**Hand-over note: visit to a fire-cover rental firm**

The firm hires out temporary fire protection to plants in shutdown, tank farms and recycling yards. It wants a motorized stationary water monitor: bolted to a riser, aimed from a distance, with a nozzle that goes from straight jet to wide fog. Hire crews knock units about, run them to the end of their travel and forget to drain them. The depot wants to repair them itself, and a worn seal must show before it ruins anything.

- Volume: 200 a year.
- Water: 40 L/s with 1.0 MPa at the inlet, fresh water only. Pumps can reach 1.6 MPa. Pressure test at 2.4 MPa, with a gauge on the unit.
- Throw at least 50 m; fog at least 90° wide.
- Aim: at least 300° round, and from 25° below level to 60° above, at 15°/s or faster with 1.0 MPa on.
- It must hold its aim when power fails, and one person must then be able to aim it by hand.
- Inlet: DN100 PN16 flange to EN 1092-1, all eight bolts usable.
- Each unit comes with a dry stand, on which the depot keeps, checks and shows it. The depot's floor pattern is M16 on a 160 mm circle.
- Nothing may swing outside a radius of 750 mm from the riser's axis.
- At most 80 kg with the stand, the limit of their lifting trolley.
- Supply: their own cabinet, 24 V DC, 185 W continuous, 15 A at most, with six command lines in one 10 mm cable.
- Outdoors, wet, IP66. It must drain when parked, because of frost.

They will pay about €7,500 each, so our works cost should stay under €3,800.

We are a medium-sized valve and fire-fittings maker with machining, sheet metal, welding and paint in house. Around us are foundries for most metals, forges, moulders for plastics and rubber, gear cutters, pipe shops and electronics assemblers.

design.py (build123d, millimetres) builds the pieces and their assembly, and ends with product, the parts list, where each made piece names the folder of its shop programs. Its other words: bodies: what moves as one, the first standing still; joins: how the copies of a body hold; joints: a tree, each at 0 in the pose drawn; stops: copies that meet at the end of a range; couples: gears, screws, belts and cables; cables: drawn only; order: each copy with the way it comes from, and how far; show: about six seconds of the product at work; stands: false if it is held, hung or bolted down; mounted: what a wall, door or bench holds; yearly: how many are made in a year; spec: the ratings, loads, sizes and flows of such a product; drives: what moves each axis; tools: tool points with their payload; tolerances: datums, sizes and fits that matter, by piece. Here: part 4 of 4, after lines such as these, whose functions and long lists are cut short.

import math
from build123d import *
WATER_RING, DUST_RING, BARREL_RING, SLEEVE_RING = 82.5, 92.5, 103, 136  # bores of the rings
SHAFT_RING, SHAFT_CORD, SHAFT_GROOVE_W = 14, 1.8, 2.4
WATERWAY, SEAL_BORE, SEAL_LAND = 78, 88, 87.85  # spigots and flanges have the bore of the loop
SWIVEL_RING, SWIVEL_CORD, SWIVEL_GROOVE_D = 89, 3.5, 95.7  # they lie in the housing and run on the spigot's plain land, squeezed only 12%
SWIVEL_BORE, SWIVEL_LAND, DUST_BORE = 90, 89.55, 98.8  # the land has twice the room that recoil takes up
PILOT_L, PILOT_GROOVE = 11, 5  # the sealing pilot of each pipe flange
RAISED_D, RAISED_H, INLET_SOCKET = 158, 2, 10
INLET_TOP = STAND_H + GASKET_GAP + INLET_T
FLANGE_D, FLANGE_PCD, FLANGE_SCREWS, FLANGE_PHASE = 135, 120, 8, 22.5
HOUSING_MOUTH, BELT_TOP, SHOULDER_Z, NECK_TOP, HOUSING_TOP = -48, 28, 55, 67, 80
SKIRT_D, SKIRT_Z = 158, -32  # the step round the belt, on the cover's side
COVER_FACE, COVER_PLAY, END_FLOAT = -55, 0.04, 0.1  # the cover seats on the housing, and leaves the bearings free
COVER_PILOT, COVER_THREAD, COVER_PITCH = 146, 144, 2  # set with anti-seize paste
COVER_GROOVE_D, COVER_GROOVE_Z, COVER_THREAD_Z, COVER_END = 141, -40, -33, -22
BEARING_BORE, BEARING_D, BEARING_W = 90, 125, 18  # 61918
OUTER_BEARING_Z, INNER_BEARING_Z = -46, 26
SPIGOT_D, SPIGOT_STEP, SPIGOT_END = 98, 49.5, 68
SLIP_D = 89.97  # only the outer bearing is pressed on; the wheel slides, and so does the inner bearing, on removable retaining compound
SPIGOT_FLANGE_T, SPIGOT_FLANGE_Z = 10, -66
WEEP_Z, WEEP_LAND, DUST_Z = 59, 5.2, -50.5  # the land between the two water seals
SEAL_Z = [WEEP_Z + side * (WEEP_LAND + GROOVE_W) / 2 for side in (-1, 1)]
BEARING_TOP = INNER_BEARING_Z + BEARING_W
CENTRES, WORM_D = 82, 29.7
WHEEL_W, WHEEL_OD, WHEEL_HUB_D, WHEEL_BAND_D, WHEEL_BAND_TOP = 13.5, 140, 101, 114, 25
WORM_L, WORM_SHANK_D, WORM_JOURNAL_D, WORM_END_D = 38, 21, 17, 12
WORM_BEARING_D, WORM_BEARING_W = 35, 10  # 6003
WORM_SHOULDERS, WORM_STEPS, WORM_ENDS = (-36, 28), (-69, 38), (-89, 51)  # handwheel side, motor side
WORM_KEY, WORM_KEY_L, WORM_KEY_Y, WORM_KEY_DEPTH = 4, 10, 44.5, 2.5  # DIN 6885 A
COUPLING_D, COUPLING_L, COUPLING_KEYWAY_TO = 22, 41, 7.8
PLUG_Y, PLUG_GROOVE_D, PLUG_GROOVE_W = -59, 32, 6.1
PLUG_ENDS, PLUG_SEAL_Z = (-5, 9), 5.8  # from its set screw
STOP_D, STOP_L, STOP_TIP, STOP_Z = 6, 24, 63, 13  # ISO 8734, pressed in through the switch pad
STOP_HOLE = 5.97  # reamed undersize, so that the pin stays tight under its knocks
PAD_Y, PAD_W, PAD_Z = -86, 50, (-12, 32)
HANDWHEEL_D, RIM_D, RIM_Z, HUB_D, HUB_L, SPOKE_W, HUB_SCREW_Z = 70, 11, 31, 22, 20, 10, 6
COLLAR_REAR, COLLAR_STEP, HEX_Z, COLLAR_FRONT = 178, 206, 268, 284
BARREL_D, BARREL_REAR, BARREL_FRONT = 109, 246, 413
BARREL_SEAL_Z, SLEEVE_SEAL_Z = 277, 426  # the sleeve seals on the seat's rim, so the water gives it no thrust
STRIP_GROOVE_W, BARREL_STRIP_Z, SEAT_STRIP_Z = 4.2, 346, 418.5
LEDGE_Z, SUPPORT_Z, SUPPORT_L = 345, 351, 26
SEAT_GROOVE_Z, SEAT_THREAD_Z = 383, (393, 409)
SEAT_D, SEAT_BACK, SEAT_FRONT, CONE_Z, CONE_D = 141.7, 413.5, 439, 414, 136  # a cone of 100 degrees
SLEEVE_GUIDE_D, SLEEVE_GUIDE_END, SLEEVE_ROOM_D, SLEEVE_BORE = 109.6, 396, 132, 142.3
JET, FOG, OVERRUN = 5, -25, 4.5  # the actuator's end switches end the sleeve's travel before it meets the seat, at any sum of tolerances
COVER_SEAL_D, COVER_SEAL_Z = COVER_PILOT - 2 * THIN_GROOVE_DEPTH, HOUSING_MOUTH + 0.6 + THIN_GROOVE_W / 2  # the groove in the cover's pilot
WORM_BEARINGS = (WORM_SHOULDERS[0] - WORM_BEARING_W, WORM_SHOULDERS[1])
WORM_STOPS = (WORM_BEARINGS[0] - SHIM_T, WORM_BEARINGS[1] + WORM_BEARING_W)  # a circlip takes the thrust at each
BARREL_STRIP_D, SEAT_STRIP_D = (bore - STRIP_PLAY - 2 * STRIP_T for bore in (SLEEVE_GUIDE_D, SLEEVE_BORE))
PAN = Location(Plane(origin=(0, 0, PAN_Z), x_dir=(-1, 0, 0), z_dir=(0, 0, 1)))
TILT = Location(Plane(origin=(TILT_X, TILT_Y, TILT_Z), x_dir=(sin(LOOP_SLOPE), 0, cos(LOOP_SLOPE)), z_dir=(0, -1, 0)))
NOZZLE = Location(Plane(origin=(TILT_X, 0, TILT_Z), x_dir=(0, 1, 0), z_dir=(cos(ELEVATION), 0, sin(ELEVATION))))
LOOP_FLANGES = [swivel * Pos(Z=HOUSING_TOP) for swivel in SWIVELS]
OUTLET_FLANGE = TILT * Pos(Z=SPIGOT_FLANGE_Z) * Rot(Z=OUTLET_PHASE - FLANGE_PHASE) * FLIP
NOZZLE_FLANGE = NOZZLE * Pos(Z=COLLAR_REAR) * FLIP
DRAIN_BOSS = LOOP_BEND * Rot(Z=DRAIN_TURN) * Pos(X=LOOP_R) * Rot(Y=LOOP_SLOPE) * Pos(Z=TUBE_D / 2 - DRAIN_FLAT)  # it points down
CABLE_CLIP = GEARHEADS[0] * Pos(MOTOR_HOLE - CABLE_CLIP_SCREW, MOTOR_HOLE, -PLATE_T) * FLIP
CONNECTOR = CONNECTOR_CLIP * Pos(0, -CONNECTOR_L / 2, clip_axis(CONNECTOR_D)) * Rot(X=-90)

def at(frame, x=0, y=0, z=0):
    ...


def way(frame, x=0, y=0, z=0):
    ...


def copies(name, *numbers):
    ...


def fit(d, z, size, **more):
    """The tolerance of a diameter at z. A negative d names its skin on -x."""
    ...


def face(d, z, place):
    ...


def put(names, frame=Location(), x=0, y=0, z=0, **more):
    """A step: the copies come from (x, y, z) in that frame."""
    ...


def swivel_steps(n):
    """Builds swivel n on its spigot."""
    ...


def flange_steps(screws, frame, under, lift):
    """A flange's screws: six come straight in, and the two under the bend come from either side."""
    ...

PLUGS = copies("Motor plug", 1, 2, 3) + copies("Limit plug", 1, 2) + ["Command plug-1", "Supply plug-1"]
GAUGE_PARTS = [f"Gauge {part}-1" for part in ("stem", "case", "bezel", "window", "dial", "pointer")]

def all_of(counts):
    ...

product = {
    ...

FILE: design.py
    # The gear rooms are packed with grease. The nozzle's threads and the small screws are set with medium thread lock,
    # but for those of the junction box, whose polycarbonate it would crack.
    # After use the nozzle is lowered, and the loop drains through it.
    # Bearings, wheel and circlip pass each spigot's seal land on a thin guard sleeve. The water seals are folded into the housing's grooves, and greased.
    # Each housing is only lowered on its spigot; it is the cover that is screwed into it from below
    "order": [
        {"group": "stand", "steps": [{"put": ["Stand foot-1"]}, put(["Stand tube-1"], z=20), put(["Stand top-1"], z=20)]},
        {"put": ["@stand"]},
        put(copies("Floor bolt", 1, 2), z=60),
        put(["Gasket-1"], z=20),
        {"group": "inlet", "steps": [{"put": ["Inlet flange-1"]}, put(["Inlet spigot-1"], z=20)]},
        put(["@inlet"], z=20),
        put(copies("Inlet bolt", 1, 2, 3) + ["Long inlet bolt-1"], z=100),
        {"group": "connector", "steps": [{"put": ["Connector clip band-1", "Connector clip liner-1"]}, put(["Base connector-1"], CONNECTOR, z=50),
                                         put(["Connector bracket-1"], z=20), put(["Clip washer-2"], z=-30), put(["Clip screw-1"], z=-40), put(["Clip nut-2"], z=20)]},
        put(["@connector"], z=50),
        put(copies("Connector bracket screw", 1, 2), z=30),
        *swivel_steps(1),
        *(put(names, CABLE_CLIP, z=25) for names in (["Cable clip band-1", "Cable clip liner-1"], ["Clip washer-1"], ["Clip nut-1"])),
        {"group": "loop", "steps": [{"put": ["Loop-1"]}, put(["Loop flange-1"], PAN, z=-20), put(["Loop flange-2"], TILT, z=-20), put(["Gauge boss-2"], DRAIN_BOSS, z=20),
                                    put(["Flange seal-1"], PAN, z=-15), put(["Flange seal-2"], TILT, z=-15)]},
        put(["@loop"], z=60),
        put(["Box bracket-1"], x=-120),
        *flange_steps(copies("Loop screw", 1, 2, 3) + copies("Long loop screw", 1, 2) + copies("Loop screw", 4, 5, 6), Pos(), (6, 7), 26),
        {"group": "elevation swivel", "steps": [{"put": ["Outlet spigot-1"]}, put(["Flange dowel-3"], TILT, z=-15), *swivel_steps(2)]},
        {"put": ["@elevation swivel"], "path": [[0, 15, 0], [300, 0, 0]]},
        *flange_steps(copies("Loop screw", *range(7, 15)), LOOP_FLANGES[1], (2, 3), 26),
        put(["Drain valve-1"], DRAIN_BOSS, z=30),
        {"group": "outlet", "steps": [{"put": ["Outlet elbow-1"]}, put(["Outlet flange-1"], y=-20), put(["Nozzle flange-1"], NOZZLE, z=20), put(["Gauge boss-1"], NOZZLE, y=30),
                                      put(["Flange seal-3"], y=-15), put(["Flange seal-4"], NOZZLE, z=15)]},
        {"put": ["@outlet"], "path": [[0, 20, 0], [200, 0, 0]]},
        *flange_steps(all_of({"Outlet screw": FLANGE_SCREWS}), OUTLET_FLANGE, (8, 1), 17),
        {"group": "nozzle", "steps": [
            {"put": ["Nozzle barrel-1"]},
            {"group": "core", "steps": [{"put": ["Vaned support-1"]}, put(["Baffle rod-1"], NOZZLE, z=35)]},
            put(["@core"], NOZZLE, z=125),
            {"group": "seat", "steps": [{"put": ["Nozzle seat-1"]}, put(["Seat seal-1"], NOZZLE, z=-15), put(["Seat guide ring-1", "Sleeve seal-1"], NOZZLE, z=30)]},
            put(["@seat"], NOZZLE, z=95),
            put(["Baffle-1"], NOZZLE, z=55), *(put([f"Baffle {name}-1"], NOZZLE, z=35) for name in ("washer", "lock washer", "nut")),
            put(["Barrel guide ring-1"], NOZZLE, z=-110), put(["Spray sleeve-1"], NOZZLE, z=-235), put(["Barrel seal-1"], NOZZLE, z=-40),
            put(["Nozzle collar-1"], NOZZLE, z=-45), put(["Flange dowel-4"], NOZZLE, z=-15),
            put(["Actuator bracket-1"], NOZZLE, x=40), put(copies("Bracket screw, thread lock", 1, 2), NOZZLE, x=60),
            put(["Actuator body-1", "Actuator motor cap-1", "Actuator rod-1"], NOZZLE, x=50),
            put(copies("Actuator screw, thread lock", 1, 2, 3), NOZZLE, y=-80), put(["Rod eye screw-1"], NOZZLE, x=50)]},
        put(GAUGE_PARTS, NOZZLE, y=40),
        put(["@nozzle"], NOZZLE, z=40),
        put(["Gauge guard-1"], NOZZLE, y=70),
        *flange_steps(copies("Nozzle screw", 1, 2, 3, 4, 5) + copies("Long nozzle screw", 1, 2) + ["Nozzle screw-6"], NOZZLE_FLANGE, (4, 5), 21),
        {"group": "box", "steps": [{"put": ["Junction box-1"]}, put(copies("Gland ring", 1, 2), y=-20),
                                   *(put([f"{name}-1", f"{name} seal-1"], y=-20) for name in ("Cable gland", "Field cable gland")),
                                   {"put": copies("Gland locknut", 1, 2), "path": [[0, 10, 0], [-60, 0, 0]]}]},
        put(["@box"], x=-100),
        put(copies("Box screw seal", 1, 2, 3, 4), x=-80),
        put(copies("Box screw", 1, 2, 3, 4), x=-80),
        put(copies("Box nut", 1, 2, 3, 4), x=12),
        {"group": "board", "steps": [{"put": ["Relay board-1"]}, put(PLUGS, x=-20)]},
        put(["@board"], x=-60),
        put(copies("Board screw", 1, 2, 3, 4), x=-70),
        put(["Junction box lid-1"], x=-30),
        put(copies("Lid screw", 1, 2, 3, 4), x=-40),
        put(["Box guard-1"], x=-95),
        put(copies("Guard screw", 1, 2), x=-30),
        put(copies("Guard nut", 1, 2), x=12),
    ],
    "show": [
        {"move": {"pan": -60, "elevation": -35}, "seconds": 1.5},
        {"move": {"spray": FOG}, "seconds": 0.8},
        {"move": {"pan": 70, "elevation": -60}, "seconds": 2},
        {"move": {"elevation": 25, "spray": JET}, "seconds": 1.5},
        {"move": {"pan": 0, "elevation": 0, "spray": 0}, "seconds": 1.2},
    ],
    "stands": False,
    "mounted": ["Stand foot-1", "Floor bolt-1", "Floor bolt-2"],
    "tolerances": {
        "Swivel housing": {"general": "ISO 2768-mK", "datums": [[-SKIRT_D / 2 + 2, 0, HOUSING_MOUTH], [-BEARING_D / 2, 0, BEARING_TOP - 5]], "features": [
            fit(-BEARING_D, BEARING_TOP - 5, "H7", ra=1.6), fit(-COVER_PILOT, COVER_GROOVE_Z, "H7", position=0.04),
            fit(-SWIVEL_BORE, SPIGOT_END, "H8", position=0.04), *(fit(-SWIVEL_GROOVE_D, z, "JS8", ra=1.6) for z in SEAL_Z),
            fit(-SEAL_BORE, HOUSING_TOP - PILOT_GROOVE, "H8", ra=1.6), face(-BEARING_D + 5, BEARING_TOP, 0.03),
            {"at": [CENTRES + WORM_BEARING_D / 2, WORM_STOPS[1] - 5, 0], "size": "H7", "position": 0.08}, {"at": [STOP_HOLE / 2, PAD_Y + 5, STOP_Z], "size": "H7"}]},
        "Swivel cover": {"datums": [[SKIRT_D / 2 - 2, 0, HOUSING_MOUTH]], "features": [
            fit(BEARING_D, COVER_THREAD_Z, "H7"), fit(COVER_PILOT - COVER_PLAY, HOUSING_MOUTH + 5, "js6"), fit(COVER_SEAL_D, COVER_SEAL_Z, "h9"),
            fit(DUST_BORE, DUST_Z, "H8", ra=0.8), face(BEARING_D - 5, OUTER_BEARING_Z - END_FLOAT, 0.03)]},
        **{name: {"features": [fit(-BEARING_BORE, OUTER_BEARING_Z + 9, [0, 0.022], ra=0.8), fit(-SLIP_D, INNER_BEARING_Z + 9, "js6", ra=0.8), fit(-SWIVEL_LAND, WEEP_Z, "h8", ra=0.4),
                               fit(-DUST_RING, DUST_Z, "js8", ra=0.8), *more]}
           for name, more in (("Inlet spigot", []), ("Outlet spigot", [fit(-SEAL_BORE, SPIGOT_FLANGE_Z + PILOT_GROOVE, "H8", ra=1.6)]))},
        "Worm wheel": {"datums": [[-WHEEL_HUB_D / 2 + 2, 0, INNER_BEARING_Z]], "features": [fit(-BEARING_BORE, 0, "H7"), face(-WHEEL_HUB_D + 4, OUTER_BEARING_Z + BEARING_W, 0.03)]},
        "Worm": {"features": [*(fit(-WORM_JOURNAL_D, z + 5, "js5", ra=0.4) for z in WORM_BEARINGS), *(fit(0.02 - WORM_END_D, z, "js7") for z in (WORM_ENDS[0] + 5, WORM_KEY_Y)),
                              fit(-SHAFT_RING, PLUG_Y, "h9", ra=0.8)]},

        "Worm plug": {"features": [fit(WORM_BEARING_D - 0.05, PLUG_ENDS[0] + 1, "h8"), fit(WORM_JOURNAL_D + 0.12, 0, "H8", ra=0.8), fit(PLUG_GROOVE_D, PLUG_SEAL_Z, "h9")]},
        "Coupling": {"datums": [[-COUPLING_D / 2 + 2, 0, 0], [-WORM_END_D / 2, 0, COUPLING_L / 2]], "features": [fit(-WORM_END_D, COUPLING_L / 2, "H7")]},
        "Handwheel": {"features": [fit(-WORM_END_D, HUB_L / 2, "H7")]},
        **{f"{name} flange": {"features": [fit(SEAL_LAND, -1, "h8"), fit(WATER_RING, -PILOT_GROOVE, "h9", ra=1.6)]} for name in ("Loop", "Outlet", "Nozzle")},
        "Nozzle collar": {"features": [fit(SEAL_BORE, COLLAR_REAR + PILOT_GROOVE, "H8", ra=1.6), fit(BARREL_D + 0.1, BARREL_SEAL_Z, "H8", ra=1.6)]},
        "Nozzle barrel": {"features": [fit(BARREL_D, BARREL_SEAL_Z + 4, "h8"), fit(BARREL_RING, BARREL_SEAL_Z, "h9", ra=1.6), fit(BARREL_STRIP_D, BARREL_STRIP_Z, "h8"),
                                       fit(SEAL_BORE, SEAT_GROOVE_Z, "H8", ra=1.6)]},
        "Vaned support": {"features": [fit(SEAL_BORE - 0.06, SUPPORT_L / 2, "h8")]},
        "Nozzle seat": {"features": [fit(SEAL_LAND, SEAT_GROOVE_Z + 5, "h8"), fit(WATER_RING, SEAT_GROOVE_Z, "h9", ra=1.6), fit(SEAT_D, SEAT_FRONT - 5, "h9"),
                                     fit(SLEEVE_RING, SLEEVE_SEAL_Z, "js8", ra=1.6), fit(SEAT_STRIP_D, SEAT_STRIP_Z, "h8")]},
        "Spray sleeve": {"features": [fit(-SLEEVE_GUIDE_D, BARREL_STRIP_Z, "H8", ra=0.8), fit(-SLEEVE_BORE, SLEEVE_SEAL_Z, "H8", ra=0.4)]},
    },
    "spec": {
        "grams": 73000,
        "volts": 24, "watts": 185, "ip": 66, "use": "outdoor, wet",
        "mates": [["Inlet flange-1", "PCD 180"], ["Stand foot-1", "PCD 160"]],
        "loads": [{"on": "Nozzle barrel-1", "newtons": 3300, "way": way(NOZZLE, z=-1), "at": at(NOZZLE, z=SUPPORT_Z)}, {"in": "Loop-1", "bar": 24}],  # recoil at 1.6 MPa; the test pressure of PN16
        # the red stand is for display and stays dry; in service the inlet flange takes eight bolts on the riser's flange
        "flows": [{"of": "water", "bar": 10, "in": [0, 0, INLET_TOP - INLET_SOCKET - 5], "out": at(NOZZLE, y=SEAT_D / 2 - 8, z=SEAT_FRONT + 4)}],
    },
}
